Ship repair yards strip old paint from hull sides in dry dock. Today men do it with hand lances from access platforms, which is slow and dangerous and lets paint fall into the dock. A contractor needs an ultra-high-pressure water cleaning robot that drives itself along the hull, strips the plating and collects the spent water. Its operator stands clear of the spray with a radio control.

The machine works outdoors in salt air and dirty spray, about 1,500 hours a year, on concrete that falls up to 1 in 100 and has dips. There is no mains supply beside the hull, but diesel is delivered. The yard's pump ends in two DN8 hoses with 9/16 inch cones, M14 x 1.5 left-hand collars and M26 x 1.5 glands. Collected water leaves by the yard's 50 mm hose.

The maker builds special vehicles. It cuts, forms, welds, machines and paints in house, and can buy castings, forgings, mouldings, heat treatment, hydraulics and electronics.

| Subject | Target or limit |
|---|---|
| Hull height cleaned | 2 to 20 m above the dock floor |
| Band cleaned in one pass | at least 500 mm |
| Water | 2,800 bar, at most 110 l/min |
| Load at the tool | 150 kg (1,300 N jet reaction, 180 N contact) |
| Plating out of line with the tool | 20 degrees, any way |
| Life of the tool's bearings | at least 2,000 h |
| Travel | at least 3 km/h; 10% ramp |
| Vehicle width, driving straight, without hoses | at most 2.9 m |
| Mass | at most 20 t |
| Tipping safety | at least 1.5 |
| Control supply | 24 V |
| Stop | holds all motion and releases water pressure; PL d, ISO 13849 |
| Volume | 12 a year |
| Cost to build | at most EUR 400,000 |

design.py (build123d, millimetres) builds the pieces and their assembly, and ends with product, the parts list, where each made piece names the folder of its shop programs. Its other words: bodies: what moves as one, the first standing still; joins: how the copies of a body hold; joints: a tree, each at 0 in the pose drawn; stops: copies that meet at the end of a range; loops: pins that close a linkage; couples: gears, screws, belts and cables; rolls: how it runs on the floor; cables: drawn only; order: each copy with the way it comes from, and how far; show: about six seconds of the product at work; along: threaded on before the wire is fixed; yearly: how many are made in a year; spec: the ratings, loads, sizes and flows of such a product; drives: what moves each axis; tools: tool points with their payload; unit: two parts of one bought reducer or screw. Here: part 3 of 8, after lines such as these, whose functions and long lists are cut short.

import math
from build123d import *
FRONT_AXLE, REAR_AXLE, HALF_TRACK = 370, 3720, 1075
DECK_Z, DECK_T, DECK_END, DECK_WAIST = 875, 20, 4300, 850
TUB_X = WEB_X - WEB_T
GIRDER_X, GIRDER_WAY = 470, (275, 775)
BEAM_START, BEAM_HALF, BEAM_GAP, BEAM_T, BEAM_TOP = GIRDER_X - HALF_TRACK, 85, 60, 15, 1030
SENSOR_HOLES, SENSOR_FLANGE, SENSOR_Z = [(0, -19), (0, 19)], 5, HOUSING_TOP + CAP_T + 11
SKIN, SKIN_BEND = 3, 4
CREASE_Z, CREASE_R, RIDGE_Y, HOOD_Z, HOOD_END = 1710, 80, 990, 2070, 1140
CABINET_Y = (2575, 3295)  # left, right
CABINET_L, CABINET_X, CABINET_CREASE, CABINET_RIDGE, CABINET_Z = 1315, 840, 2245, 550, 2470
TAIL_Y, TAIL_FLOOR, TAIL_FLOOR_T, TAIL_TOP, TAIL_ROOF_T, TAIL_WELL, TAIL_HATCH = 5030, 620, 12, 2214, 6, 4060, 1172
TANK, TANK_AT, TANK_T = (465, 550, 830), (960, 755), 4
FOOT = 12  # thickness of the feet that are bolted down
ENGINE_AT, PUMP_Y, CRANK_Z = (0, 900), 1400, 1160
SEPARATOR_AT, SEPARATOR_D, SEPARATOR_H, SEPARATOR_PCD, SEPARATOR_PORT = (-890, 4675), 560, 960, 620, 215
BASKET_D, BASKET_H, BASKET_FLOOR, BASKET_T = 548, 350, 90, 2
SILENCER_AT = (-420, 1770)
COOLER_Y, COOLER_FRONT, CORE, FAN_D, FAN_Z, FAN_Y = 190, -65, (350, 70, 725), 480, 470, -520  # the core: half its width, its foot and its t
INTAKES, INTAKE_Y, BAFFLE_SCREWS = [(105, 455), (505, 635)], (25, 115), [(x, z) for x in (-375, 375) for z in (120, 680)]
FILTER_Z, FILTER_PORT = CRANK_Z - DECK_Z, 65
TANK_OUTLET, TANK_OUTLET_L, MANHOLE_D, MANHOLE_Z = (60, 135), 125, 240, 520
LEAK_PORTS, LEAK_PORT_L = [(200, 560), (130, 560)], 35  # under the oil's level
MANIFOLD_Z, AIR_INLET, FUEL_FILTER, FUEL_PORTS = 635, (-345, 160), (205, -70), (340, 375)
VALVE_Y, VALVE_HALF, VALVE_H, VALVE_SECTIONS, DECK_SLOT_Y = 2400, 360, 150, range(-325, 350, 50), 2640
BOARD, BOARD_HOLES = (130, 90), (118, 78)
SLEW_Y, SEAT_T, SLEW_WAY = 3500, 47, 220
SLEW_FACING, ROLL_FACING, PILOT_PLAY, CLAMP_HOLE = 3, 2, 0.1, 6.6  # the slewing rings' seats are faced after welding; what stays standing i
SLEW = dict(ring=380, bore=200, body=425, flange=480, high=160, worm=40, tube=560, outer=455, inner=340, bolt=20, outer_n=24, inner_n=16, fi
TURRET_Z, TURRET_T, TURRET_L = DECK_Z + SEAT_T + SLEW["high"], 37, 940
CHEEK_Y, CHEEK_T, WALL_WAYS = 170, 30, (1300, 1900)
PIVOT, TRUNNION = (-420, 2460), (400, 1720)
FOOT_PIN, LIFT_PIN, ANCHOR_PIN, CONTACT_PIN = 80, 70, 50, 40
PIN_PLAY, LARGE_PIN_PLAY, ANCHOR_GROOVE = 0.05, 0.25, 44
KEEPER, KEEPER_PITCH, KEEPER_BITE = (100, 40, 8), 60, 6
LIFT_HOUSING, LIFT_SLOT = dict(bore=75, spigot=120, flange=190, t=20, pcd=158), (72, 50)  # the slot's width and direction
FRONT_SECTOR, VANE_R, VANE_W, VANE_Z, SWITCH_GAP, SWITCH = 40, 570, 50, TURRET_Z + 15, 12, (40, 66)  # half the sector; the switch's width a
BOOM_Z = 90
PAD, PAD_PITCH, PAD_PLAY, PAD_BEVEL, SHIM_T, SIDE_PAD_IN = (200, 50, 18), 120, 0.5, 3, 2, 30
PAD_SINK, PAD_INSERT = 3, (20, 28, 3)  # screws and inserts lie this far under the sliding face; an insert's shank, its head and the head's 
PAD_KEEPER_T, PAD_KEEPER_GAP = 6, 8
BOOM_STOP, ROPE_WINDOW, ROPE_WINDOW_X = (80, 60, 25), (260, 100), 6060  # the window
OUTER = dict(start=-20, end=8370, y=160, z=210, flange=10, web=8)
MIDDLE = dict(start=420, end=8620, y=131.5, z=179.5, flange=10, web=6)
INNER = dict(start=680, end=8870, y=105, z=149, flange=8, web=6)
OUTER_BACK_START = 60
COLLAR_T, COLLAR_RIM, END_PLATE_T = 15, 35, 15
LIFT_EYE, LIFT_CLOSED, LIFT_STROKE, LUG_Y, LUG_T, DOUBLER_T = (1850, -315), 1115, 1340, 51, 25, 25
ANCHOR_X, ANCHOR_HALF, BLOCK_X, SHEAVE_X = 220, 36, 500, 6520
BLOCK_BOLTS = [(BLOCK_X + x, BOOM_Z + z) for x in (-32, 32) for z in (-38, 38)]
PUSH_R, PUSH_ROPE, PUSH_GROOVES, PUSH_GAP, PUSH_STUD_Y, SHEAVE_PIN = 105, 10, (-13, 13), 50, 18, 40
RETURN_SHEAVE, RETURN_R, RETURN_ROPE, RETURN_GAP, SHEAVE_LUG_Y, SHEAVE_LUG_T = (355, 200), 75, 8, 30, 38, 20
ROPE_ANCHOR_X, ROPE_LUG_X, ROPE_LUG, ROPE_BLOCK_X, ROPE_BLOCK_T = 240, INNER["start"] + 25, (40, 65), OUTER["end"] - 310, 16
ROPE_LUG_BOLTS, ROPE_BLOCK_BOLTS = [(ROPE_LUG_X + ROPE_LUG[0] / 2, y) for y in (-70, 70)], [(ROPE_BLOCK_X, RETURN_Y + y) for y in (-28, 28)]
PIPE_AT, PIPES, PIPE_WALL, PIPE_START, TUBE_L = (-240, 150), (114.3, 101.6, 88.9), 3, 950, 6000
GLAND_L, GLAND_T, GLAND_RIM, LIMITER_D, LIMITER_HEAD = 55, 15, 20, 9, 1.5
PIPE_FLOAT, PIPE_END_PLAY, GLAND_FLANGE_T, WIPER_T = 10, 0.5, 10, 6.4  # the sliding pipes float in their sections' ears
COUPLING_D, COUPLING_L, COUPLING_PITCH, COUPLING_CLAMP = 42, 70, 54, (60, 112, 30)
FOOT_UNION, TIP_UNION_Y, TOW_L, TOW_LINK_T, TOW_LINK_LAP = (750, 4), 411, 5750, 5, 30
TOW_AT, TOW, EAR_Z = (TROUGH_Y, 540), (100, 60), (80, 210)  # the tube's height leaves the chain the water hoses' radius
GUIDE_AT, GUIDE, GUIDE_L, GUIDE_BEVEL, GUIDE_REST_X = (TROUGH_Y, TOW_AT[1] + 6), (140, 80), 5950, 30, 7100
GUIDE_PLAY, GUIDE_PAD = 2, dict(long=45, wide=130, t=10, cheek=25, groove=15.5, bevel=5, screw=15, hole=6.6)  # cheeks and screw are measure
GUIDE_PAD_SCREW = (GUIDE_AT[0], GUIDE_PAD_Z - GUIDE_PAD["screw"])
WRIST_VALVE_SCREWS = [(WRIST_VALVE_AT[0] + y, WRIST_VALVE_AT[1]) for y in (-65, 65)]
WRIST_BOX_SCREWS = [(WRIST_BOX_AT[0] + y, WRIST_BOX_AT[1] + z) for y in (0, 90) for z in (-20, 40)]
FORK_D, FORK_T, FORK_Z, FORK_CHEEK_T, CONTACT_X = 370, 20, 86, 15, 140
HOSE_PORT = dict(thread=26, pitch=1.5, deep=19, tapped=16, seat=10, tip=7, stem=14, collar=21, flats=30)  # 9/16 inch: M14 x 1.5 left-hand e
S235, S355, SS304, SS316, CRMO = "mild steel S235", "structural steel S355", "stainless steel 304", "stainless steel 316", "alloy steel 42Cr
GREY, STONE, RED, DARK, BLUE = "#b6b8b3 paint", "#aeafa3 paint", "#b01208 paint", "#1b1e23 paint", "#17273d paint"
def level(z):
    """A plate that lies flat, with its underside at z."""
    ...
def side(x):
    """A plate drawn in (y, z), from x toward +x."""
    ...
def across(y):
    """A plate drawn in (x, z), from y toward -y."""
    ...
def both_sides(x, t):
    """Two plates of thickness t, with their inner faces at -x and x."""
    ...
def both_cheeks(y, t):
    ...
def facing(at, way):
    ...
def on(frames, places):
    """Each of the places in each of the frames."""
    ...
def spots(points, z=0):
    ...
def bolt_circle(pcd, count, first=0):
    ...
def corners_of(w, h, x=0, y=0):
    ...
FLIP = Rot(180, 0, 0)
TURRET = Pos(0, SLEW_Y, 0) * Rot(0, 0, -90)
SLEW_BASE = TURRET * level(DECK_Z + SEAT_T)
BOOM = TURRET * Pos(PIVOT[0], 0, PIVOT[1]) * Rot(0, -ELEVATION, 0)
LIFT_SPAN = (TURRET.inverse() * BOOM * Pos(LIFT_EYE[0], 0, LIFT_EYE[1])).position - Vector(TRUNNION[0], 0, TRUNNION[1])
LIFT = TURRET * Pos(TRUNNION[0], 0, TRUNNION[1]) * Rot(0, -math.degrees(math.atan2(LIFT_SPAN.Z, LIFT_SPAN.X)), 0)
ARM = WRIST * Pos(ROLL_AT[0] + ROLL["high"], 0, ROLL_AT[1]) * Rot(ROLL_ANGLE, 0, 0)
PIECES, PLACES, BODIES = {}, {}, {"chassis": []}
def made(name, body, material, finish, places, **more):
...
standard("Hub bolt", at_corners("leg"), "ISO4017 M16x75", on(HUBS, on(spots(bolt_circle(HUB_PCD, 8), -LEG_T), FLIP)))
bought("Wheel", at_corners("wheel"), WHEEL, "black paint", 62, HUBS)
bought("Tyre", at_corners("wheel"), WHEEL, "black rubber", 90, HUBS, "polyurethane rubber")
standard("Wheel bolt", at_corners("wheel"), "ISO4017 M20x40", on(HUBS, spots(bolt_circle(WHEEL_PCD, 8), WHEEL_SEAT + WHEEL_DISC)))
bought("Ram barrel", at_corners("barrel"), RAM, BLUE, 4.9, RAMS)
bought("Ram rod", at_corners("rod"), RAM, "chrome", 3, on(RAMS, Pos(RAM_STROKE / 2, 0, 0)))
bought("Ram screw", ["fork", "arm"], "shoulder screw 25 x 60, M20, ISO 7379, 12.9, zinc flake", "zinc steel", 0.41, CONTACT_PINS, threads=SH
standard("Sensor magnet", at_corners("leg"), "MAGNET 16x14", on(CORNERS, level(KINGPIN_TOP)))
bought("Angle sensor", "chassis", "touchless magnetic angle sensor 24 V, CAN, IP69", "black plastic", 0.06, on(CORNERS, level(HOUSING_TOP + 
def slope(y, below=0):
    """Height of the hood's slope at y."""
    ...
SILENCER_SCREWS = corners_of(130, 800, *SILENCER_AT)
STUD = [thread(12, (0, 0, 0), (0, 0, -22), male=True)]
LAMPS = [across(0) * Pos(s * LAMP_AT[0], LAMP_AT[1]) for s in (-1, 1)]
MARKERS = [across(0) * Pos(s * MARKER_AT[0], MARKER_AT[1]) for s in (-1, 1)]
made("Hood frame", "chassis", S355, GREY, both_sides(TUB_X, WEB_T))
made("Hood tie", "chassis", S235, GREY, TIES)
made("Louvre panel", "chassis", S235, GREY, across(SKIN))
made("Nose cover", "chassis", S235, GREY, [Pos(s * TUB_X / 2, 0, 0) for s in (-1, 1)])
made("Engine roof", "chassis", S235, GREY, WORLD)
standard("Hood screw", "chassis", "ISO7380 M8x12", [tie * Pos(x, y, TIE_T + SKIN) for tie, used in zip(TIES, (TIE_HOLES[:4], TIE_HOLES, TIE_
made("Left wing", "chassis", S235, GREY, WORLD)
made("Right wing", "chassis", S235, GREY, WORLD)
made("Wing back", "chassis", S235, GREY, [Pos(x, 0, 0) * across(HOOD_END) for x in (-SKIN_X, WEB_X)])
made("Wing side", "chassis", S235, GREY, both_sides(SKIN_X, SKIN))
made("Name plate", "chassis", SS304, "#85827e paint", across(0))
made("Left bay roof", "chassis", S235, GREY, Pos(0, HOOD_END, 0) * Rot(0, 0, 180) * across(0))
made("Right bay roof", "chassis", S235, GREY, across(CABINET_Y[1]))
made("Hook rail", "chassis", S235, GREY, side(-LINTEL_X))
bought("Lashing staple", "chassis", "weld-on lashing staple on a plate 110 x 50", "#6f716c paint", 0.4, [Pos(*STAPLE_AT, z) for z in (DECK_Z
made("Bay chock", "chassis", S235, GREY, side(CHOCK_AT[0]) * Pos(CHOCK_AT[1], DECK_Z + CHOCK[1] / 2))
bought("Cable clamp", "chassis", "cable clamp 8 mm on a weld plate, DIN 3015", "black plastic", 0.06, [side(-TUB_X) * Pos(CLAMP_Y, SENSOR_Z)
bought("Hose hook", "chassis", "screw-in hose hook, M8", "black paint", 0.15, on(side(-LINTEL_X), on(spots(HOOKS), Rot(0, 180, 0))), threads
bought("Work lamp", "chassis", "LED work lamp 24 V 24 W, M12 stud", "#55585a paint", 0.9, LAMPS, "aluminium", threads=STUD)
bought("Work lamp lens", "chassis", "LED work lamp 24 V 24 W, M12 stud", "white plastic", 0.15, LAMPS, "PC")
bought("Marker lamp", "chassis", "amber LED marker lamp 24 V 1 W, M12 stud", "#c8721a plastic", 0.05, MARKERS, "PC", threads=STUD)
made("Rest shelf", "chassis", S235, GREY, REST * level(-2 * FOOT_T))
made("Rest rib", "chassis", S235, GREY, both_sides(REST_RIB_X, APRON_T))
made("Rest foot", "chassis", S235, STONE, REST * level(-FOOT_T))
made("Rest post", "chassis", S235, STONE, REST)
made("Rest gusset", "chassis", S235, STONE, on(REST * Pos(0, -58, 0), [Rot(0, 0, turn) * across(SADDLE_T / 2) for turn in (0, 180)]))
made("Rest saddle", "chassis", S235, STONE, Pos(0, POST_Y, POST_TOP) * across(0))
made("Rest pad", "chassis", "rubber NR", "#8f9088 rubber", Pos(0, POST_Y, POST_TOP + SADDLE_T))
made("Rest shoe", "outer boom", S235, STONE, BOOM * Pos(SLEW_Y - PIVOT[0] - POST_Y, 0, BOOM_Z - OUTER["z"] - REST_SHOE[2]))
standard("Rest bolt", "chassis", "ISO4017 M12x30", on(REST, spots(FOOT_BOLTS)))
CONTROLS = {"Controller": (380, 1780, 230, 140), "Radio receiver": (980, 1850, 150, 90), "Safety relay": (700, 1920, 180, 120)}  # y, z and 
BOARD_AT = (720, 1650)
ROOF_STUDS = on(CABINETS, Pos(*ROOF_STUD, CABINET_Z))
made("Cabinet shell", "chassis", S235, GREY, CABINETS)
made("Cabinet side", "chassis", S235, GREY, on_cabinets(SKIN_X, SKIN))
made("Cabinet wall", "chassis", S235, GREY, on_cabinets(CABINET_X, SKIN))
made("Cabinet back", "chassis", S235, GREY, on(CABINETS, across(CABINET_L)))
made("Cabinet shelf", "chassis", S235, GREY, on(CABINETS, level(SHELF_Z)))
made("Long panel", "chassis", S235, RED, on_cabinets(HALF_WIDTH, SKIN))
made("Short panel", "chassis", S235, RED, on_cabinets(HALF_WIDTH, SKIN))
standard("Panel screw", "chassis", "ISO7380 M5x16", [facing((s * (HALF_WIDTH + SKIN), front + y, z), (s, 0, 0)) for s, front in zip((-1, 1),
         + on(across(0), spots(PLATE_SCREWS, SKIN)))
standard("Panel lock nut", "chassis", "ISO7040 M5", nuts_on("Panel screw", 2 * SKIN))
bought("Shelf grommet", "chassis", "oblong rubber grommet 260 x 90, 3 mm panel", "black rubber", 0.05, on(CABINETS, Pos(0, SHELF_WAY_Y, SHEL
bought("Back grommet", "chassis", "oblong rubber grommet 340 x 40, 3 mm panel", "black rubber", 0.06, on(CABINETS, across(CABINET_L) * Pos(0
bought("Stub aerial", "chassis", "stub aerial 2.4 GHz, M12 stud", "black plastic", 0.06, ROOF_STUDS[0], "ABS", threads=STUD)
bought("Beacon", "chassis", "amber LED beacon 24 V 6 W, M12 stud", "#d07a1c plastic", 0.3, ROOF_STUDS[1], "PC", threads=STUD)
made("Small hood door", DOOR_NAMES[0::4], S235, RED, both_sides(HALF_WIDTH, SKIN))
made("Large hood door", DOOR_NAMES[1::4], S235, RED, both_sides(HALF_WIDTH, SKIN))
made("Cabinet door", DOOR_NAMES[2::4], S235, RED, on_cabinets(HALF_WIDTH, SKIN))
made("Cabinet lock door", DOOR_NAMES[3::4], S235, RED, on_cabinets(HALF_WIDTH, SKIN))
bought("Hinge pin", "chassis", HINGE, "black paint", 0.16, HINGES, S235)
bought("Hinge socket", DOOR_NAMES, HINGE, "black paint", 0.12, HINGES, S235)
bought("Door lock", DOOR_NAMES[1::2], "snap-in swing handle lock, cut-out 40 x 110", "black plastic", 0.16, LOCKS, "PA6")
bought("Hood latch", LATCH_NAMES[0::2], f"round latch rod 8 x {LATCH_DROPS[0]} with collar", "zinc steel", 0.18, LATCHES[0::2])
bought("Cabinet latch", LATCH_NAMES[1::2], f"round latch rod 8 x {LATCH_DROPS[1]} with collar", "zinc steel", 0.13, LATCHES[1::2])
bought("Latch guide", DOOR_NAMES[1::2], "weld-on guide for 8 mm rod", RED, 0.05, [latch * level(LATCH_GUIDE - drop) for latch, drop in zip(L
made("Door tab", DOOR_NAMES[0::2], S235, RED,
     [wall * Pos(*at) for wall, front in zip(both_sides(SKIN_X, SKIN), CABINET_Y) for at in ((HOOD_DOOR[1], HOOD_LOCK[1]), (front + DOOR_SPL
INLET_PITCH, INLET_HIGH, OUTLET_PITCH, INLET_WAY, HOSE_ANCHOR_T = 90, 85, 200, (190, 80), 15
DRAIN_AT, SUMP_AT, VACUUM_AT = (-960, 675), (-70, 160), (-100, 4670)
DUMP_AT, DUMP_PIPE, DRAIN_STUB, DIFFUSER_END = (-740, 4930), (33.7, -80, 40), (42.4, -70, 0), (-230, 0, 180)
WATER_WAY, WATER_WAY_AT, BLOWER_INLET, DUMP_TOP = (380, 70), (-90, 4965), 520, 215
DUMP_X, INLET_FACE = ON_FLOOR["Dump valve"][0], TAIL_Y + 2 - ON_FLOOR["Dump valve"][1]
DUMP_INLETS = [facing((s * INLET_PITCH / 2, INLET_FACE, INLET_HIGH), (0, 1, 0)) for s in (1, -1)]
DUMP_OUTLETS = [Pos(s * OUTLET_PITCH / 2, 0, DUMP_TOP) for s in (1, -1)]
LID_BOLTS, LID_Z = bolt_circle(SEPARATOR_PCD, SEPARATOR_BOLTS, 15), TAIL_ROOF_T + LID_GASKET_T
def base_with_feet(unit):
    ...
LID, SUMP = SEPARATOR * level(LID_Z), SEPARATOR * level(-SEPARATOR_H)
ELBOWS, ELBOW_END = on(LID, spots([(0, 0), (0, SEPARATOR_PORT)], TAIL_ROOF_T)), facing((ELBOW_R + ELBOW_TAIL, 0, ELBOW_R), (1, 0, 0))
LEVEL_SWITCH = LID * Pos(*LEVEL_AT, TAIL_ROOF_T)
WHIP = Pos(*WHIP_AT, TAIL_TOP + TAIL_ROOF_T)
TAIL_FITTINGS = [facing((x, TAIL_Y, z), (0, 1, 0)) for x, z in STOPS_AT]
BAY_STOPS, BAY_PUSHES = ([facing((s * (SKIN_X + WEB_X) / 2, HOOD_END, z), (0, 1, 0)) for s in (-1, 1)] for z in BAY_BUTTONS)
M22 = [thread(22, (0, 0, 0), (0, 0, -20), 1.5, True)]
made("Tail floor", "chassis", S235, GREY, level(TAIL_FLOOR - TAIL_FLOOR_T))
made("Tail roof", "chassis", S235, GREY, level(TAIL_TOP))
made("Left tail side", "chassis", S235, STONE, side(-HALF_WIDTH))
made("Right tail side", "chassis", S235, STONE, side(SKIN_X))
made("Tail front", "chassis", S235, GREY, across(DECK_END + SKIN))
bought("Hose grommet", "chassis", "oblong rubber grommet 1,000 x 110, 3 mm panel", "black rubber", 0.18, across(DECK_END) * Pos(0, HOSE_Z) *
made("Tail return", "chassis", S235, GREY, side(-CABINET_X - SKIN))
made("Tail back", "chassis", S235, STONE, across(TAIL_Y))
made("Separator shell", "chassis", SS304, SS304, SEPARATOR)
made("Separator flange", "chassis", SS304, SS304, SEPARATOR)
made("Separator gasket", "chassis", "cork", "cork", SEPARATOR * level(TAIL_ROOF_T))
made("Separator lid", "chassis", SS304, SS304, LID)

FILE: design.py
made("Separator floor", "chassis", SS304, SS304, SUMP * level(-TAIL_ROOF_T))
made("Drain stub", "chassis", SS304, SS304, SUMP * Pos(*SUMP_AT, -TAIL_ROOF_T))
made("Basket wall", "chassis", SS304, SS304, SUMP)
made("Basket floor", "chassis", SS304, SS304, SUMP * level(BASKET_FLOOR))
made("Basket bar", "chassis", SS304, SS304, SUMP * level(BASKET_H - 30))
made("Dump pipe", "chassis", S235, GREY, Pos(*DUMP_AT, TAIL_FLOOR))
bought("Roof grommet", "chassis", "oblong rubber grommet 380 x 70, 6 mm panel", "black rubber", 0.08, Pos(*WATER_WAY_AT, TAIL_TOP), "rubber EPDM")
bought("Swirl elbow", "chassis", "weld elbow 88.9 x 3, short radius", SS304, 0.8, LID * Pos(0, SEPARATOR_PORT) * FLIP, SS304)
bought("Demister", "chassis", "weld-on wire-mesh demister 200 with ball float shut-off, 900 m3/h", SS304, 6, LID, SS304)
bought("Level switch", "chassis", "vibrating level switch 24 V, stem 480, M22, IP69", SS316, 0.8, LEVEL_SWITCH, SS316, threads=M22)
bought("Separator elbow", "chassis", "weld elbow 88.9 x 3, short radius, with hose tail", SS304, 1.2, ELBOWS, SS304)
standard("Separator bolt", "chassis", "ISO4017 M6x20", on(LID, spots(LID_BOLTS, TAIL_ROOF_T)))
bought("Drain pump", "chassis", "oil-driven diaphragm pump, 150 l/min", SS304, 32, stands("Drain pump"))
bought("Blower", "chassis", "lobe vacuum blower with oil motor and vacuum limiter, 900 m3/h, 15 kW", BLUE, 210, stands("Blower"), "cast iron")
bought("Dump valve", "chassis", "twin water dump valve 3,000 bar with diffuser and pressure transducer, 24 V 1 A pilot, open without current", SS304, 45, stands("Dump valve"),
       threads=port_threads(HOSE_PORT, DUMP_INLETS + DUMP_OUTLETS))
made("Hose anchor", "chassis", S355, GREY, Pos(DUMP_X, TAIL_Y, TAIL_FLOOR - TAIL_FLOOR_T - HOSE_ANCHOR_T))
bought("Stop button", "chassis", "emergency stop button 22 mm, 40 mm head, twist release, 2 NC", "red plastic", 0.06, TAIL_FITTINGS + BAY_STOPS, "PA6", threads=M22)
bought("Push button", "chassis", "push button 22 mm, 24 V, 1 NO, IP67", "blue plastic", 0.04, BAY_PUSHES, "PA6", threads=M22)  # reset on the left, emergency lowering on the right
bought("Panel nut", "chassis", "panel nut M22 x 1.5", SS304, 0.02, on(TAIL_FITTINGS + BAY_STOPS + BAY_PUSHES, level(-SKIN) * FLIP) + [LEVEL_SWITCH * level(-TAIL_ROOF_T) * FLIP],
       threads=[thread(22, (0, 0, 0), (0, 0, 7), 1.5)])
bought("Whip aerial", "chassis", "whip aerial 433 MHz, M12 stud", "light grey plastic", 0.08, WHIP, "ABS", threads=STUD)
standard("Stud nut", "chassis", "ISO4032 M12", on(LAMPS + MARKERS + ROOF_STUDS, level(-SKIN) * FLIP) + [WHIP * level(-TAIL_ROOF_T) * FLIP])


# ---------------------------------------------------------------- power unit and controls

PUMP_BOLTS = corners_of(114.5, 114.5)  # SAE C four-bolt flange, pilot 127


def make_engine():
    crank, bell = CRANK_Z - DECK_Z, PUMP_Y - ENGINE_AT[1]
    mounts = corners_of(*ON_DECK["Engine"][2:])
    with BuildPart() as engine:
        block(-130, 130, -300, 300, 40, 180, 30)  # sump
        block(-170, 170, -350, 350, 180, 580, 20)
        block(-130, 130, -340, 340, 580, 700, 15)  # head
        block(-90, 90, -320, 320, 700, 770, 40)  # rocker cover
        rod(450, (0, 350, crank), (0, bell, crank))  # flywheel housing
        rod(170, (0, -350, crank), (0, -400, crank))
        rod(90, (0, -350, FAN_Z), (0, FAN_Y, FAN_Z))
        rod(FAN_D, (0, FAN_Y, FAN_Z), (0, FAN_Y - 60, FAN_Z))  # fan in its ring
        rod(80, (-165, -260, MANIFOLD_Z), (-165, 300, MANIFOLD_Z))  # exhaust manifold
        rod(170, (-250, 120, MANIFOLD_Z), (-250, 300, MANIFOLD_Z))  # turbocharger
        rod(63, (-250, AIR_INLET[1], MANIFOLD_Z), (*AIR_INLET, MANIFOLD_Z))
        rod(80, (*FUEL_FILTER, 240), (*FUEL_FILTER, 400))  # fuel filter and lift pump, on the cold side
        rod(140, (230, -340, 480), (230, -160, 480))  # alternator
        rod(110, (215, 60, 290), (215, 280, 290))  # starter
        for x, y in mounts:
            s = math.copysign(1, x)
            block(*sorted((s * 150, x + s * 22)), y - 45, y + 45, 0, FOOT, 10)
            rod(84, (s * 195, y, FOOT), (s * 195, y, 215))  # rubber mount and its leg
        drilled(13.5, mounts, 0, FOOT)
        bore(127, (0, bell, crank), (0, bell - 15, crank))
        bore(32, (0, bell, crank), (0, bell - 60, crank))
        for x, z in PUMP_BOLTS:
            bore(12, (x, bell, crank + z), (x, bell - 26, crank + z))
    return engine.part


def make_air_cleaner():
    """It breathes from the open bay; its element comes out to the rear."""
    with BuildPart() as cleaner:
        base_with_feet("Air cleaner")
        block(-20, 20, -50, 50, FOOT, MANIFOLD_Z - 90, 5)
        rod(200, (0, -150, MANIFOLD_Z), (0, 190, MANIFOLD_Z))
        rod(212, (0, 140, MANIFOLD_Z), (0, 200, MANIFOLD_Z))  # cover
        rod(63, (0, -150, MANIFOLD_Z), (0, -190, MANIFOLD_Z))
        rod(76, (0, -90, MANIFOLD_Z), (-140, -90, MANIFOLD_Z))  # inlet
        bore(70, (-140, -90, MANIFOLD_Z), (-60, -90, MANIFOLD_Z))
    return cleaner.part


def make_oil_pump():
    with BuildPart() as pump:
        block(-75, 75, -75, 75, 0, 20, 15)
        turned((0, -55), (31.8, -55), (31.8, -12), (126.9, -12), (126.9, 0), (126.9, 280, 12), (0, 280))
        block(-40, 40, 0, 120, 110, 240, 8)  # load-sensing control
        block(-85, 85, -35, 35, 190, 265, 8)  # ports
        rod(30, (0, 0, 65), (0, 80, 65))  # case drain, at the top, so that the case stays full
        drilled(13.5, PUMP_BOLTS, 0, 20)
    return pump.part


def make_cooler():
    (half, foot, top), cowl = CORE, ENGINE_AT[1] + FAN_Y - 65 - COOLER_Y
    with BuildPart() as cooler:
        base_with_feet("Cooler")
        block(-400, 400, COOLER_FRONT, 60, FOOT, 740, 10)
        block(-half - 4, half + 4, 60, cowl, foot - 4, top + 4)  # the cowl ends 5 before the fan's ring
        block(-half, half, 60, cowl - 4, foot, top, mode=Mode.SUBTRACT)
        bore(FAN_D - 10, (0, 60, FAN_Z), (0, cowl, FAN_Z))
        for z in range(foot + 10, top, 50):
            block(-half, half, COOLER_FRONT, 60, z, z + 25, mode=Mode.SUBTRACT)
        for x, z in BAFFLE_SCREWS:
            bore(8, (x, COOLER_FRONT, z), (x, COOLER_FRONT + 16, z))
    return cooler.part


def make_air_baffle():
    """Shuts the engine house round the cooler, so that hot air can't come back to its face."""
    half, foot, top = CORE
    with BuildPart() as baffle:
        with BuildSketch():
            span(SKIN - TUB_X, TUB_X - SKIN, 1, round(slope(COOLER_Y + COOLER_FRONT, DECK_Z + 8)))
            window(-half, half, foot, top, 8)
            holes(9, BAFFLE_SCREWS)
            holes(30, [(-605, 1200 - DECK_Z)])  # the lamps' lead
        extrude(amount=SKIN)
    return baffle.part


def oil_filter(unit, bowl):
    """Its element lifts out under the cap."""
    with BuildPart() as housing:
        base_with_feet(unit)
        turned((0, FOOT), (bowl, FOOT), (bowl, FILTER_Z + 45, 8), (0, FILTER_Z + 45))
        rod(56, (0, -FILTER_PORT, FILTER_Z), (0, FILTER_PORT, FILTER_Z))
        hexagon(32, FILTER_Z + 45, FILTER_Z + 65)
    return housing.part


def make_pressure_filter():
    return oil_filter("Pressure filter", 96)


def make_return_filter():
    return oil_filter("Return filter", 114)


def make_valve_block():
    with BuildPart() as valves:
        base_with_feet("Valve block")
        block(-VALVE_HALF, VALVE_HALF, -70, 70, FOOT, VALVE_H, 5)
        for x in VALVE_SECTIONS:
            rod(38, (x, -150, 90), (x, 150, 90))  # solenoids
    return valves.part


def make_auxiliary_pump():
    with BuildPart() as pump:
        base_with_feet("Auxiliary pump")
        block(-60, 60, -50, 50, FOOT, 150, 5)
        rod(115, (0, -230, 90), (0, -50, 90))
        rod(80, (0, 50, 90), (0, 140, 90))
    return pump.part


def make_battery_pack():
    with BuildPart() as pack:
        base_with_feet("Battery pack")
        for y in (-100, 100):
            block(-165, 165, y - 88, y + 88, FOOT, 225, 8)
            for x in (-130, 130):
                rod(18, (x, y, 225), (x, y, 245))
    return pack.part


def make_battery_fuse():
    with BuildPart() as holder:
        block(-65, 16, -16, 16, 0, 16, 6)
        bore(18, (0, 0, 0), (0, 0, 16))
    return holder.part


def make_silencer():
    with BuildPart() as silencer:
        rod(110, (0, -560, 80), (0, 640, 80))
        rod(96, (0, -680, 80), (0, -560, 80))
        bore(88, (0, -680, 80), (0, -540, 80))
        for y in (-400, 400):
            block(-78, 78, y - 20, y + 20, 0, 5)
            block(-30, 30, y - 20, y + 20, 5, 45)
        rod(60, (0, 550, 60), (0, 550, -20))
        drilled(6.6, corners_of(130, 800), 0, 5)
    return silencer.part


def make_tank_shell():
    w, length, high = TANK
    with BuildPart() as shell:
        extrude(Plane.YZ * folded([(length / 2, FOOT), (length / 2, high), (-length / 2 + TANK_T, high)], TANK_T, 6), amount=w / 2 - TANK_T, both=True)
        drilled(60, [(0, 150)], high - TANK_T, high)
        bore(26, (0, 0, FOOT + 22), (0, length, FOOT + 22))  # drain
    return shell.part


def make_tank_front():
    with BuildPart() as wall:
        block(TANK_T - TANK[0] / 2, TANK[0] / 2 - TANK_T, FOOT, TANK[2], 0, TANK_T)
        drilled(MANHOLE_D, [(0, MANHOLE_Z)], 0, TANK_T)
    return wall.part


def make_tank_side():
    _, length, high = TANK
    with BuildPart() as wall:
        extrude(outline((-length / 2, FOOT), (length / 2, FOOT), (length / 2, high, 6 + TANK_T), (-length / 2, high)), amount=TANK_T)
    return wall.part


def make_outlet_side():
    with BuildPart() as wall:
        add(make_tank_side())
        drilled(70, [TANK_OUTLET], 0, TANK_T)
        drilled(30, LEAK_PORTS, 0, TANK_T)
    return wall.part


def make_tank_outlet():
    """Strainer, ball valve and hose tail: the pump's inlet is flooded, and the oil runs at 1.1 m/s."""
    with BuildPart() as outlet:
        turned((0, -200), (69.6, -200), (69.6, 0), (95, 0), (95, 70, 8), (60, 70), (60, TANK_OUTLET_L), (50, TANK_OUTLET_L), (50, -195), (0, -195))
        for z in (-50, -105, -160):  # the mesh isn't drawn
            bore(40, (-40, 0, z), (40, 0, z))
    return outlet.part


def make_leak_port():
    with BuildPart() as socket:
        turned((19, -TANK_T), (29.6, -TANK_T), (29.6, 0), (40, 0), (40, 15), (28, 15), (28, LEAK_PORT_L), (19, LEAK_PORT_L))
    return socket.part


def make_tank_cover():
    with BuildPart() as cover:
        turned((MANHOLE_D, 0), (MANHOLE_D + 60, 0), (MANHOLE_D + 60, 22), (0, 22), (0, 14), (MANHOLE_D, 14))
        for x, y in bolt_circle(MANHOLE_D + 32, 6):
            rod(17, (x, y, 22), (x, y, 29))
    return cover.part


def make_tank_drain():
    with BuildPart() as drain:
        turned((0, -TANK_T), (25.6, -TANK_T), (25.6, 0), (36, 0), (36, 10), (0, 10))
        hexagon(22, 10, 17)
    return drain.part


def make_tank_floor():
    w, h = ON_DECK["Oil tank"][2:]
    with BuildPart() as floor:
        with BuildSketch():
            RectangleRounded(w + 40, TANK[1], 10)
            holes(14, corners_of(w, h))
        extrude(amount=FOOT)
    return floor.part


def make_tank_filler():
    """Weld-in tank head with filler and breather. Fuel is drawn through its dip pipe and comes back beside it; oil returns through it."""
    with BuildPart() as filler:
        turned((0, -740), (36, -740), (36, -60), (59.6, -60), (59.6, 0), (90, 0), (90, 6), (70, 6), (70, 45, 8), (0, 45))
        bore(12, (0, 0, 45), (0, 0, -36))  # breather
        bore(12, (-30, 0, -30), (30, 0, -30))
    return filler.part


def control_box(unit, high):
    _, _, w, h = CONTROLS[unit]
    with BuildPart() as case:
        block(-w / 2 - 10, w / 2 + 10, -h / 2 - 10, h / 2 + 10, 0, 5, 6)
        block(12 - w / 2, w / 2 - 12, -h / 2 - 10, h / 2 + 10, 5, high, 8)
        block(-35, 35, -h / 2 - 35, -h / 2, 12, high - 8, 3)  # keyed socket
        drilled(5.5, corners_of(w, h), 0, 5)
    return case.part


def make_controller():
    return control_box("Controller", 48)


def make_radio_receiver():
    return control_box("Radio receiver", 55)


def make_safety_relay():
    return control_box("Safety relay", 110)


def make_relay_board():
    with BuildPart() as board:
        with BuildSketch():
            Rectangle(*BOARD)
            holes(4.3, corners_of(*BOARD_HOLES))
        extrude(amount=1.6)
    return board.part


def make_board_standoff():
    with BuildPart() as standoff:
        hexagon(7, 0, 12)
        rod(4, (0, 0, 0), (0, 0, -8))
        bore(4, (0, 0, 4), (0, 0, 12))
    return standoff.part


def on_wall(y, z):
    return Plane((-CABINET_X - SKIN, CABINET_Y[0] + y, z), (0, -1, 0), (-1, 0, 0)).location


PUMP = Plane((0, PUMP_Y, CRANK_Z), (-1, 0, 0), (0, 1, 0)).location
TANKS = [stands("Fuel tank"), stands("Oil tank")]
RELAYS = on_wall(*BOARD_AT) * level(12)
bought("Engine", "chassis", "four-cylinder turbodiesel 4.4 l, 82 kW, on rubber mounts, with guarded fan and belt, fuel filter and lift pump, and 24 V 55 A alternator", "#3c4248 paint", 440, stands("Engine"), "cast iron",
       threads=[thread(12, (x, PUMP_Y - ENGINE_AT[1], CRANK_Z - DECK_Z + z), (x, PUMP_Y - ENGINE_AT[1] - 26, CRANK_Z - DECK_Z + z)) for x, z in PUMP_BOLTS])
bought("Oil pump", "chassis", "load-sensing variable piston pump 71 cm3, 125 l/min at 240 bar, SAE C", BLUE, 33, PUMP, "cast iron")
standard("Pump bolt", "chassis", "ISO4762 M12x40", on(PUMP, spots(PUMP_BOLTS, 20)))
bought("Air cleaner", "chassis", "two-stage dry air cleaner 8 inch, 7 m3/min, on its stand", "black plastic", 8, stands("Air cleaner"))
bought("Cooler", "chassis", "combined water and oil cooler 800 x 730, with cowl", "#8d908c paint", 50, stands("Cooler"), "aluminium",
       threads=[thread(8, (x, COOLER_FRONT, z), (x, COOLER_FRONT + 16, z)) for x, z in BAFFLE_SCREWS])
made("Air baffle", "chassis", S235, DARK, stands("Cooler") * across(COOLER_FRONT))

standard("Baffle screw", "chassis", "ISO4017 M8x16", on(PLACES["Air baffle"], spots(BAFFLE_SCREWS, SKIN)))
bought("Pressure filter", "chassis", "oil pressure filter 10 um, 160 l/min, 315 bar, with bypass and clogging gauge", DARK, 12, stands("Pressure filter"))
bought("Return filter", "chassis", "oil return filter 10 um, 240 l/min, 25 bar, with bypass and clogging gauge", DARK, 6, stands("Return filter"), "aluminium")
bought("Valve block", "chassis", "load-sensing proportional valve block, fourteen sections, with leak-oil gallery, CAN, 24 V 4 A", BLUE, 70, stands("Valve block"))
bought("Auxiliary pump", "chassis", "emergency lowering pump 24 V 2 kW with contactor", DARK, 16, stands("Auxiliary pump"))
bought("Battery pack", "chassis", "two lead batteries 12 V 100 Ah in a tray, with isolator and fuse", "black plastic", 52, stands("Battery pack"), "PP")
BATTERY_FUSE = stands("Battery pack") * Pos(-130, -100, 227)
bought("Battery fuse", "chassis", "battery post clamp with sealed fuse, 24 V 25 A", "red plastic", 0.09, BATTERY_FUSE, "brass")
bought("Silencer", "chassis", "exhaust silencer 110 x 1,200", "#c4c6c0 paint", 11, Pos(*SILENCER_AT, HOOD_Z))
standard("Silencer screw", "chassis", "ISO4762 M6x16", spots(SILENCER_SCREWS, HOOD_Z + 5))
standard("Silencer nut", "chassis", "ISO7040 M6", nuts_on("Silencer screw", 5 + SKIN))
made("Tank shell", "chassis", S235, GREY, TANKS)
made("Tank front", "chassis", S235, GREY, on(TANKS, across(TANK_T - TANK[1] / 2)))
TANK_SIDES = on(TANKS, both_sides(TANK[0] / 2 - TANK_T, TANK_T))
made("Tank side", "chassis", S235, GREY, TANK_SIDES[:2] + TANK_SIDES[3:])
made("Outlet side", "chassis", S235, GREY, TANK_SIDES[2])
OIL_OUTLET = TANK_SIDES[2] * Pos(*TANK_OUTLET) * FLIP
bought("Tank outlet", "chassis", "weld-in suction strainer 2 inch, 200 l/min, with stop cock and hose tail", "zinc steel", 4, OIL_OUTLET, S235)
bought("Leak port", "chassis", "weld-in union G 3/4 for a drain hose", "zinc steel", 0.18, on(TANK_SIDES[2], on(spots(LEAK_PORTS), FLIP)), S235)
bought("Tank cover", "chassis", "tank cleaning cover 300, with weld ring, NBR gasket and bolts", GREY, 7, on(TANKS, across(-TANK[1] / 2) * Pos(0, MANHOLE_Z)), S235)
bought("Tank drain", "chassis", "weld-in socket G 1/2 with magnetic drain plug", "zinc steel", 0.12, on(TANKS, facing((0, TANK[1] / 2, FOOT + 22), (0, 1, 0))), S235)
made("Tank floor", "chassis", S235, GREY, TANKS)
bought("Tank filler", "chassis", "weld-in tank head with filler, breather, dip pipe and return port", "zinc steel", 2.5, on(TANKS, Pos(0, 150, TANK[2])), S235)
standard("Foot bolt", "chassis", "ISO4017 M12x30", [p for unit in ON_DECK for p in spots(feet(unit), DECK_Z + FOOT)])
standard("Floor bolt", "chassis", "ISO4017 M12x25", [p for unit in ON_FLOOR for p in spots(feet(unit), TAIL_FLOOR + FOOT)])
bought("Controller", "chassis", "mobile machine controller 24 V, CAN, with tilt sensor, IP67", "aluminium", 1.3, on_wall(*CONTROLS["Controller"][:2]), "aluminium")
bought("Radio receiver", "chassis", "radio remote receiver 24 V, CAN, two stop contacts, IP66", "#d8b21c plastic", 0.6, on_wall(*CONTROLS["Radio receiver"][:2]), "PA6")
bought("Safety relay", "chassis", "two-channel safety relay 24 V in an IP66 case, PL e: force-guided contacts 10 A, cross-fault detection, monitored reset", "#d8b21c plastic", 1.1,
       on_wall(*CONTROLS["Safety relay"][:2]), "PC")
standard("Control screw", "chassis", "ISO4762 M5x16", [p for y, z, w, h in CONTROLS.values() for p in on(on_wall(y, z), spots(corners_of(w, h), 5))])
standard("Control nut", "chassis", "ISO7040 M5", nuts_on("Control screw", 5 + SKIN))
made("Relay board", "chassis", "FR4", "green", RELAYS)
bought("Board standoff", "chassis", "male-female hexagon standoff M4 x 12 + 8", "brass", 0.004, on(RELAYS, spots(corners_of(*BOARD_HOLES), -12)), "brass",
       threads=[thread(4, (0, 0, 0), (0, 0, -8), male=True), thread(4, (0, 0, 12), (0, 0, 4))])
standard("Standoff nut", "chassis", "ISO10511 M4", nuts_on("Board standoff", SKIN))
standard("Board screw", "chassis", "ISO4762 M4x8", on(RELAYS, spots(corners_of(*BOARD_HOLES), 1.6)))


# ---------------------------------------------------------------- turret

CHEEK_FOOT = TURRET_Z + TURRET_T
SLEW_SEAT = dict(ring=(SLEW["inner"] - 5, SLEW["flange"] + PILOT_PLAY), z=SEAT_T, stock=SLEW_FACING, clamps=bolt_circle(2 * SLEW["flange"] + 22, 6))
TURRET_SEAT = dict(ring=(SLEW["inner"] - 40, SLEW["ring"] + PILOT_PLAY), z=0, stock=-SLEW_FACING, clamps=bolt_circle(540, 4))
LIFT_SCREWS = bolt_circle(LIFT_HOUSING["pcd"], 6)[1:]
LIFT_SEAT = Pos(*TRUNNION) * Rot(0, 0, LIFT_SLOT[1])


def slew_seat_blank():
    with BuildPart() as seat:
        with BuildSketch():
            Circle(SLEW["flange"] + 22)
            holes(2 * SLEW["inner"], [(0, 0)])
            holes(40, [(SLEW_Y - REAR_AXLE + BEAM_GAP + BEAM_T / 2, s * (GIRDER_X + 14)) for s in (-1, 1)])  # clears the rear wheel beams
        extrude(amount=SEAT_T + SLEW_FACING)
    return seat.part


def make_slew_seat():
    with BuildPart() as seat:
        add(slew_seat_blank())
        faced_seat(SLEW_SEAT)
        drilled(SLEW["bolt"], outer_bolts(SLEW), 0, SEAT_T)
    return seat.part


def make_slew_housing():
    return slewing_housing(SLEW)


def make_slew_wheel():
    return slewing_wheel(SLEW)


def make_slew_worm():
    return slewing_worm(SLEW)


def make_slew_motor():
    return slewing_motor(SLEW)


def turret_base_blank():
    with BuildPart() as base:
        with BuildSketch(Plane.XY.offset(-SLEW_FACING)):
            Circle(SLEW["ring"] + 20)
            RectangleRounded(TURRET_L, 2 * (CHEEK_Y + CHEEK_T) + 50, 20)
            holes(SLEW_WAY, [(0, 0)])  # oil hoses and harness come up through the slew axis
        extrude(amount=TURRET_T + SLEW_FACING)
    return base.part


def make_turret_base():
    with BuildPart() as base:
        add(turret_base_blank())
        faced_seat(TURRET_SEAT)
        drilled(22, inner_bolts(SLEW), 0, TURRET_T)
    return base.part


def make_turret_cheek(stock=0):
    """The lift cylinder's trunnion comes in through the slot, which points away from its load."""
    (px, pz), (tx, tz) = PIVOT, TRUNNION
    with BuildPart() as cheek:
        with BuildSketch():
            add(outline((-450, CHEEK_FOOT), (450, CHEEK_FOOT), (tx + 120, tz + 50, 100), (90, 2110, 200), (px + 10, pz + 130, 90), (px - 130, pz + 50, 90)))
            holes(FOOT_PIN, [PIVOT])
            holes(10, keeper_holes(FOOT_PIN, *PIVOT))
            holes(LIFT_HOUSING["spigot"] - 2 * stock, [TRUNNION])
            with Locations(LIFT_SEAT):
                window(0, 200, -LIFT_SLOT[0] / 2, LIFT_SLOT[0] / 2)
                holes(12, LIFT_SCREWS)
        extrude(amount=CHEEK_T)
    return cheek.part


def make_turret_wall():
    with BuildPart() as wall:
        with BuildSketch():
            span(-CHEEK_Y, CHEEK_Y, CHEEK_FOOT, 2150)
            holes(180, [(0, z) for z in WALL_WAYS])
        extrude(amount=15)
    return wall.part


SWITCH_TOP = VANE_Z - SWITCH_GAP
SWITCH_SCREWS = [(y, SWITCH_TOP - 55) for y in (-10, 10)]


def make_sector_vane():
    """Stands over the sector switch while the boom points into the front sector."""
    with BuildPart() as vane:
        with BuildSketch():
            SlotArc(Edge.make_circle(VANE_R, Plane.XY, 182 - FRONT_SECTOR, 178 + FRONT_SECTOR), VANE_W)
            span(10 - VANE_R, -TURRET_L / 2, -150, 150)
        extrude(amount=8)
    return vane.part


def make_switch_post():
    with BuildPart() as post:
        block(-40, 40, DECK_Z, SWITCH_TOP - 40, 0, 12)
        drilled(5, SWITCH_SCREWS, 0, 12)
    return post.part


def make_sector_switch():
    wide, high = SWITCH
    with BuildPart() as switch:
        block(-wide / 2, wide / 2, SWITCH_TOP - high, SWITCH_TOP, 0, wide, 3)
        rod(12, (0, SWITCH_TOP - high, wide / 2), (0, SWITCH_TOP - high - 14, wide / 2))  # M12 plug
        drilled(5.5, SWITCH_SCREWS, 0, wide)
    return switch.part


def make_foot_pin():
    return kept_pin(FOOT_PIN, 2 * (CHEEK_Y + CHEEK_T) + 4)


def make_lift_housing():
    inside, spigot, flange, t = LIFT_HOUSING["bore"], LIFT_HOUSING["spigot"] - PIN_PLAY, LIFT_HOUSING["flange"], LIFT_HOUSING["t"]
    with BuildPart() as housing:
        turned((inside + 2, -CHEEK_T), (spigot - 2, -CHEEK_T), (spigot, 1 - CHEEK_T), (spigot, 0), (flange, 0), (flange, t - 1), (flange - 2, t), (inside + 2, t), (inside, t - 1), (inside, 1 - CHEEK_T))
        drilled(13.5, LIFT_SCREWS, 0, t)
    return housing.part


def make_lift_bush():
    return sleeve(LIFT_PIN, LIFT_HOUSING["bore"], -CHEEK_T, LIFT_HOUSING["t"])


def make_lift_pin():
    return kept_pin(LIFT_PIN, 2 * (LUG_Y + LUG_T) + 4)


def make_contact_pin():
    return kept_pin(CONTACT_PIN, 2 * (FORK_Z + FORK_CHEEK_T) + 4)


def make_keeper():
    with BuildPart() as keeper:
        with BuildSketch():
            RectangleRounded(KEEPER[1], KEEPER[0], 4)
            holes(11, [(0, -KEEPER_PITCH / 2), (0, KEEPER_PITCH / 2)])
        extrude(amount=KEEPER[2])
    return keeper.part


LIFT_GLAND = LIFT_CLOSED - 130
LIFT_FLOOR = LIFT_GLAND - 140 - LIFT_STROKE


def make_lift_barrel():
    """Trunnion-mounted cylinder 160/110; the rod points to +x."""
    reach = CHEEK_Y + CHEEK_T + LIFT_HOUSING["t"]
    with BuildPart() as barrel:
        rod(188, (LIFT_FLOOR - 30, 0, 0), (LIFT_GLAND, 0, 0))
        rod(200, (LIFT_GLAND - 40, 0, 0), (LIFT_GLAND, 0, 0))
        block(-60, 60, 0.5 - CHEEK_Y, CHEEK_Y - 0.5, -105, 105)
        rod(pin_size(LIFT_PIN), (0, -reach, 0), (0, reach, 0))
        block(120, 240, -50, 50, 70, 140, 5)  # load-holding valve and pressure sensors
        bore(160, (LIFT_FLOOR, 0, 0), (LIFT_GLAND - 70, 0, 0))
        bore(110.1, (0, 0, 0), (LIFT_GLAND, 0, 0))
    return barrel.part


def make_lift_rod():
    with BuildPart() as piston:
        rod(159.9, (LIFT_FLOOR, 0, 0), (LIFT_FLOOR + 70, 0, 0))
        rod(110, (LIFT_FLOOR, 0, 0), (LIFT_CLOSED - 120, 0, 0))
        rod(90, (LIFT_CLOSED - 120, 0, 0), (LIFT_CLOSED, 0, 0))
        rod(140, (LIFT_CLOSED, 0.5 - LUG_Y, 0), (LIFT_CLOSED, LUG_Y - 0.5, 0))
        bore(LIFT_PIN, (LIFT_CLOSED, -LUG_Y, 0), (LIFT_CLOSED, LUG_Y, 0))
    return piston.part


def pin_face(frame, x, y, z):
    """The outer face of a cheek, at a pin that lies along y."""
    return frame * Pos(x, y, z) * Rot(math.copysign(90, -y), 0, 0)


SLEW_DRIVE = "slewing drive 30 inch: ball ring, worm gearbox 104:1, 250 cm3 braked orbital motor, encoder"
KEPT_PINS = [(pin_face(TURRET, PIVOT[0], CHEEK_Y + CHEEK_T, PIVOT[1]), FOOT_PIN), (pin_face(BOOM, LIFT_EYE[0], -LUG_Y - LUG_T, LIFT_EYE[1]), LIFT_PIN),
             (ARM * Pos(CONTACT_X, 0, -FORK_Z - FORK_CHEEK_T) * FLIP, CONTACT_PIN), (pin_face(BOOM, SHEAVE_X, -PUSH_GAP / 2 - SHEAVE_LUG_T, BOOM_Z), SHEAVE_PIN)]
LIFT_BEARINGS = [pin_face(TURRET, TRUNNION[0], s * (CHEEK_Y + CHEEK_T), TRUNNION[1]) * Rot(0, 0, -s * LIFT_SLOT[1]) for s in (-1, 1)]
KEEPERS = [face * Pos(-keeper_offset(d), 0, 0) for face, d in KEPT_PINS]
KEEPER_BODIES = ["turret", "outer boom", "fork", "middle boom"]
made("Slew seat", "chassis", S355, GREY, TURRET * level(DECK_Z))
bought("Slew housing", "chassis", SLEW_DRIVE, BLUE, 190, SLEW_BASE, "ductile iron")
bought("Slew wheel", "turret", SLEW_DRIVE, DARK, 150, SLEW_BASE, threads=tapped(20, inner_bolts(SLEW), SLEW["high"], SLEW["high"] - 40))
bought("Slew worm", "slew worm", SLEW_DRIVE, "ground steel", 19, SLEW_BASE)
bought("Slew motor", "chassis", SLEW_DRIVE, BLUE, 17, SLEW_BASE, "cast iron")
standard("Slew bolt", "chassis", "ISO4762 M20x70", on(SLEW_BASE, spots(outer_bolts(SLEW), 30)))
made("Turret base", "turret", S355, GREY, TURRET * level(TURRET_Z))
standard("Turret bolt", "turret", "ISO4762 M20x75", on(TURRET, spots(inner_bolts(SLEW), CHEEK_FOOT)))
made("Turret cheek", "turret", S355, GREY, on(TURRET, both_cheeks(CHEEK_Y, CHEEK_T)))
made("Turret wall", "turret", S355, GREY, on(TURRET, [side(-430), side(-200)]))
SECTOR_SWITCH = TURRET * side(-VANE_R - SWITCH[0] / 2)
made("Sector vane", "turret", S235, GREY, TURRET * level(VANE_Z))
made("Switch post", "chassis", S235, GREY, SECTOR_SWITCH * level(-12))
bought("Sector switch", "chassis", "fail-safe inductive sensor 40 x 40, range 20, 24 V, two outputs, PL e, IP69", "black plastic", 0.22, SECTOR_SWITCH, "PBT-GF30")
standard("Switch screw", "chassis", "ISO4762 M5x50", on(SECTOR_SWITCH, spots(SWITCH_SCREWS, SWITCH[0])), material=SS316)
made("Foot pin", "turret", CRMO, "zinc steel", KEPT_PINS[0][0])
made("Lift housing", "turret", S355, GREY, LIFT_BEARINGS)
bought("Lift bush", "turret", "graphite-filled wrapped bronze bush 70 x 75 x 50", "bronze", 0.24, LIFT_BEARINGS, "phosphor bronze")
standard("Lift housing bolt", "turret", "ISO4017 M12x45", on(LIFT_BEARINGS, spots(LIFT_SCREWS, LIFT_HOUSING["t"])))
made("Lift pin", "outer boom", CRMO, "zinc steel", KEPT_PINS[1][0])
made("Contact pin", "fork", CRMO, "zinc steel", KEPT_PINS[2][0])
made("Sheave pin", "middle boom", CRMO, "zinc steel", KEPT_PINS[3][0])
made("Keeper", KEEPER_BODIES, S355, STONE, KEEPERS)
standard("Keeper bolt", KEEPER_BODIES, "ISO4017 M10x20", on(KEEPERS, [Pos(0, s * KEEPER_PITCH / 2, KEEPER[2]) for s in (-1, 1)]))
LIFT_CYLINDER = "hydraulic cylinder 160/110 x 1340, solid trunnions 70, self-lubricating eye, load-holding valve, a pressure sensor on each side, 240 bar"
bought("Lift barrel", "lift barrel", LIFT_CYLINDER, BLUE, 162, LIFT)
bought("Lift rod", "lift rod", LIFT_CYLINDER, "blackened steel", 125, LIFT * Pos(LIFT_SPAN.length - LIFT_CLOSED, 0, 0))


# ---------------------------------------------------------------- boom: three welded box sections

def mouth_x(section):
    return section["end"] - PAD[0] / 2 - 1


def tail_x(section):
    return section["start"] + PAD[0] / 2 + 160


def pad_holes(x, across_at):
    return [(x + s * PAD_PITCH / 2, v) for v in across_at for s in (-1, 1)]


def pad_lines(section):
    """The pads above and below a section lie over its webs."""
    return [s * (section["y"] - PAD[1] / 2) for s in (-1, 1)]


def side_pad_lines(section):
    """Those beside it lie next to its flanges, where the webs are stiff."""
    return [BOOM_Z + s * (section["z"] - SIDE_PAD_IN) for s in (-1, 1)]


def pad_places(x, guided, lift):
    """Eight pads round the guided section, each with its z outward, lift off its faces."""
    places = [Pos(x, y, BOOM_Z + s * (guided["z"] + lift)) * Rot(90 - 90 * s, 0, 0) for s in (-1, 1) for y in pad_lines(guided)]
    return on(BOOM, places + [Pos(x, s * (guided["y"] + lift), z) * Rot(-90 * s, 0, 0) for z in side_pad_lines(guided) for s in (-1, 1)])


def flange_places(section):
    return on(BOOM, [level(BOOM_Z - section["z"]), level(BOOM_Z + section["z"] - section["flange"])])


def web_places(section):
    return on(BOOM, both_cheeks(section["y"] - section["web"], section["web"]))


def web_edges(section):
    return BOOM_Z - section["z"] + section["flange"], BOOM_Z + section["z"] - section["flange"]


# Angle and length are each read twice
INCLINOMETERS_AT, DRAW_WIRES_AT, DRAW_WIRE_HOLES = [(300, -40), (300, 40)], [(7850, -85), (7850, 40)], [(-112, 0), (112, 0)]
OUTER_TOP = BOOM_Z + OUTER["z"]
DRAW_WIRE_Z, ROPE_BUTTON_Z = OUTER_TOP + 55, OUTER_TOP - OUTER["flange"] - ROPE_BLOCK_T / 2


def outer_flange(start, fixings=()):
    with BuildPart() as flange:
        with BuildSketch():
            span(start, OUTER["end"], -OUTER["y"], OUTER["y"])
            holes(13, pad_holes(mouth_x(OUTER), pad_lines(MIDDLE)))
            for d, x, y in fixings:
                holes(d, [(x, y)])
        extrude(amount=OUTER["flange"])
    return flange.part


def make_outer_belly():
    return outer_flange(OUTER["start"])


def make_outer_back():
    sensors = [(d, x + dx, y + dy) for d, units, screws in ((4, INCLINOMETERS_AT, SENSOR_HOLES), (8, DRAW_WIRES_AT, DRAW_WIRE_HOLES)) for x, y in units for dx, dy in screws]
    return outer_flange(OUTER_BACK_START, sensors + [(13, *at) for at in ROPE_BLOCK_BOLTS])


def make_outer_web():
    low, high = web_edges(OUTER)
    with BuildPart() as web:
        with BuildSketch():
            add(outline((-120, low, 95), (OUTER["end"], low), (OUTER["end"], high), (OUTER_BACK_START, high), (-120, 70, 95)))
            holes(140.4, [(0, 0)])
            holes(80.4, [(ANCHOR_X, BOOM_Z)])
            holes(13, pad_holes(mouth_x(OUTER), side_pad_lines(MIDDLE)))
        extrude(amount=OUTER["web"])
    return web.part


def make_middle_flange():
    with BuildPart() as flange:
        with BuildSketch():
            span(MIDDLE["start"], MIDDLE["end"], -MIDDLE["y"], MIDDLE["y"])
            holes(13, pad_holes(mouth_x(MIDDLE), pad_lines(INNER)))
            holes(8, pad_holes(tail_x(MIDDLE), pad_lines(MIDDLE)))
        extrude(amount=MIDDLE["flange"])
    return flange.part


def make_middle_web():
    with BuildPart() as web:
        with BuildSketch():
            span(MIDDLE["start"], MIDDLE["end"], *web_edges(MIDDLE))
            holes(13, pad_holes(mouth_x(MIDDLE), side_pad_lines(INNER)))
            holes(8, pad_holes(tail_x(MIDDLE), side_pad_lines(MIDDLE)))
            slots(*ROPE_WINDOW, [(ROPE_WINDOW_X, BOOM_Z)])  # with the boom out, the ropes' ends and the push sheave are inspected here
            holes(21, BLOCK_BOLTS)
        extrude(amount=MIDDLE["web"])
    return web.part


def make_inner_flange():
    with BuildPart() as flange:
        with BuildSketch():
            span(INNER["start"], INNER["end"], -INNER["y"], INNER["y"])
            holes(8, pad_holes(tail_x(INNER), pad_lines(INNER)))
            holes(13, ROPE_LUG_BOLTS)
        extrude(amount=INNER["flange"])
    return flange.part


def make_inner_web():
    with BuildPart() as web:
        with BuildSketch():
            span(INNER["start"], INNER["end"], *web_edges(INNER))
            holes(8, pad_holes(tail_x(INNER), side_pad_lines(INNER)))
            window(ROPE_LUG_X - 0.5, ROPE_LUG_X + ROPE_LUG[0], web_edges(INNER)[0], web_edges(INNER)[0] + ROPE_LUG[1] + 0.5)
        extrude(amount=INNER["web"])
    return web.part


def gland_screws(stage):
    return bolt_circle(PIPES[stage] + GLAND_RIM + 2, 4, 45)


def keeper_screws(section):
    return [(s * (section["y"] - 25), section["z"] + COLLAR_RIM / 2) for s in (-1, 0, 1)]

def collar(section, stage, tube_at, tube, closed=False, pad=0):
    """The frame round a section's mouth. One ear carries the suction pipe; the chain's guide or tow tube passes through the other, with room for a pad under it."""
    y, z, pipe = section["y"], section["z"], PIPES[stage]
    with BuildPart() as frame:
        with BuildSketch():
            span(-y - COLLAR_RIM, y + COLLAR_RIM, BOOM_Z - z - COLLAR_RIM, BOOM_Z + z + COLLAR_RIM, 15)
            span(PIPE_AT[0] - pipe / 2 - 22, 0, PIPE_AT[1] - pipe / 2 - 22, PIPE_AT[1] + pipe / 2 + 22, 40)
            span(0, tube_at[0] + tube[0] / 2 + 26, *EAR_Z, 15)
            span(tube_at[0] - tube[0] / 2 - 26, tube_at[0] + tube[0] / 2 + 26, EAR_Z[0], tube_at[1] + tube[1] / 2 + (34 if closed else 22), 15)
            window(tube_at[0] - tube[0] / 2 + 10, tube_at[0] + tube[0] / 2 - 10, EAR_Z[1], tube_at[1] - tube[1] / 2 - pad - 35, 25)
            if stage:  # a lug for a draw wire's eye
                wire_y = DRAW_WIRES_AT[stage - 1][1]
                span(wire_y - 18, wire_y + 18, BOOM_Z + z, DRAW_WIRE_Z + 18, 15)
                holes(6, [(wire_y, DRAW_WIRE_Z)])
            if closed:
                holes(60, [(0, BOOM_Z)])
                holes(8, WRIST_VALVE_SCREWS)
                holes(9, WRIST_BOX_SCREWS)
                window(tube_at[0] - tube[0] / 2, TIP_UNION_Y, tube_at[1] - tube[1] / 2, tube_at[1] + tube[1] / 2, 6)  # way for the oil hoses
                with Locations((TIP_UNION_Y, tube_at[1])):
                    SlotCenterToCenter(COUPLING_PITCH, COUPLING_D + 2, rotation=90, mode=Mode.SUBTRACT)
            else:
                window(-y - 0.2, y + 0.2, BOOM_Z - z - 0.2, BOOM_Z + z + 0.2)
                holes(8, [(u, BOOM_Z + s * v) for u, v in keeper_screws(section) for s in (-1, 1)])
                with Locations((tube_at[0], tube_at[1] - pad / 2)):
                    RectangleRounded(tube[0] + 2 * GUIDE_PLAY, tube[1] + 2 * GUIDE_PLAY + pad, 6, mode=Mode.SUBTRACT)
            if pad:
                holes(GUIDE_PAD["hole"], [GUIDE_PAD_SCREW])
            with Locations(PIPE_AT):
                holes(pipe + (2 * PIPE_FLOAT if stage else 0.4), [(0, 0)])
                if not stage:
                    holes(6, gland_screws(stage))
        extrude(amount=COLLAR_T)
    return frame.part


def make_outer_collar():
    return collar(OUTER, 0, GUIDE_AT, GUIDE, pad=GUIDE_PAD["t"])


def make_middle_collar():
    return collar(MIDDLE, 1, TOW_AT, TOW)


def make_inner_end_plate():
    return collar(INNER, 2, TOW_AT, TOW, closed=True)


def pad_blank(t, hole):
    with BuildPart() as pad:
        with BuildSketch():
            Rectangle(*PAD[:2])
            holes(hole, pad_holes(0, [0]))
        extrude(amount=t)
    return pad.part


def make_mouth_pad():
    shank, head, high = PAD_INSERT
    with BuildPart() as pad:
        add(pad_blank(PAD[2], shank))
        chamfer(pad.edges().filter_by(Axis.Y).group_by(Axis.Z)[0], PAD_BEVEL)
        drilled(head + 1, pad_holes(0, [0]), 0, PAD_SINK + high)
    return pad.part


def make_pad_insert():
    """Its bolt, at 60 Nm, clamps wall, shim and insert, steel on steel; the pad is caught under its head."""
    shank, head, high = PAD_INSERT
    with BuildPart() as insert:
        turned((12, PAD_SINK), (head, PAD_SINK), (head, PAD_SINK + high), (shank, PAD_SINK + high), (shank, PAD[2] - 0.5), (shank - 1, PAD[2]), (12, PAD[2]))
    return insert.part


def pad_keeper(section, guided):
    """Screwed to the collar, one above and one below: it shuts four pads and their shims in."""
    (y, z), (inside_y, inside_z) = (section["y"] + 10, section["z"] + COLLAR_RIM - 3), (guided["y"] + PAD_KEEPER_GAP, guided["z"] + PAD_KEEPER_GAP)
    with BuildPart() as keeper:
        with BuildSketch():
            span(-y, y, guided["z"] - SIDE_PAD_IN - PAD[1] / 2, z, 8)
            window(-inside_y, inside_y, 0, inside_z, 4)
            holes(9, keeper_screws(section))
        extrude(amount=PAD_KEEPER_T)
    return keeper.part


def make_outer_pad_keeper():
    return pad_keeper(OUTER, MIDDLE)


def make_middle_pad_keeper():
    return pad_keeper(MIDDLE, INNER)


def make_tail_pad():
    with BuildPart() as pad:
        add(pad_blank(PAD[2], 9))
        chamfer(pad.edges().filter_by(Axis.Y).group_by(Axis.Z)[-1], PAD_BEVEL)
        with Locations(*spots(pad_holes(0, [0]), PAD[2])):
            CounterSinkHole(4.5, 8.96 + PAD_SINK, counter_sink_angle=90)
    return pad.part


def make_pad_shim():
    """Cut from sheet of 0.5 to 4, chosen for each pad to leave its play on the boxes as welded, and again as it wears; drawn at the mean."""
    return pad_blank(SHIM_T, 13)
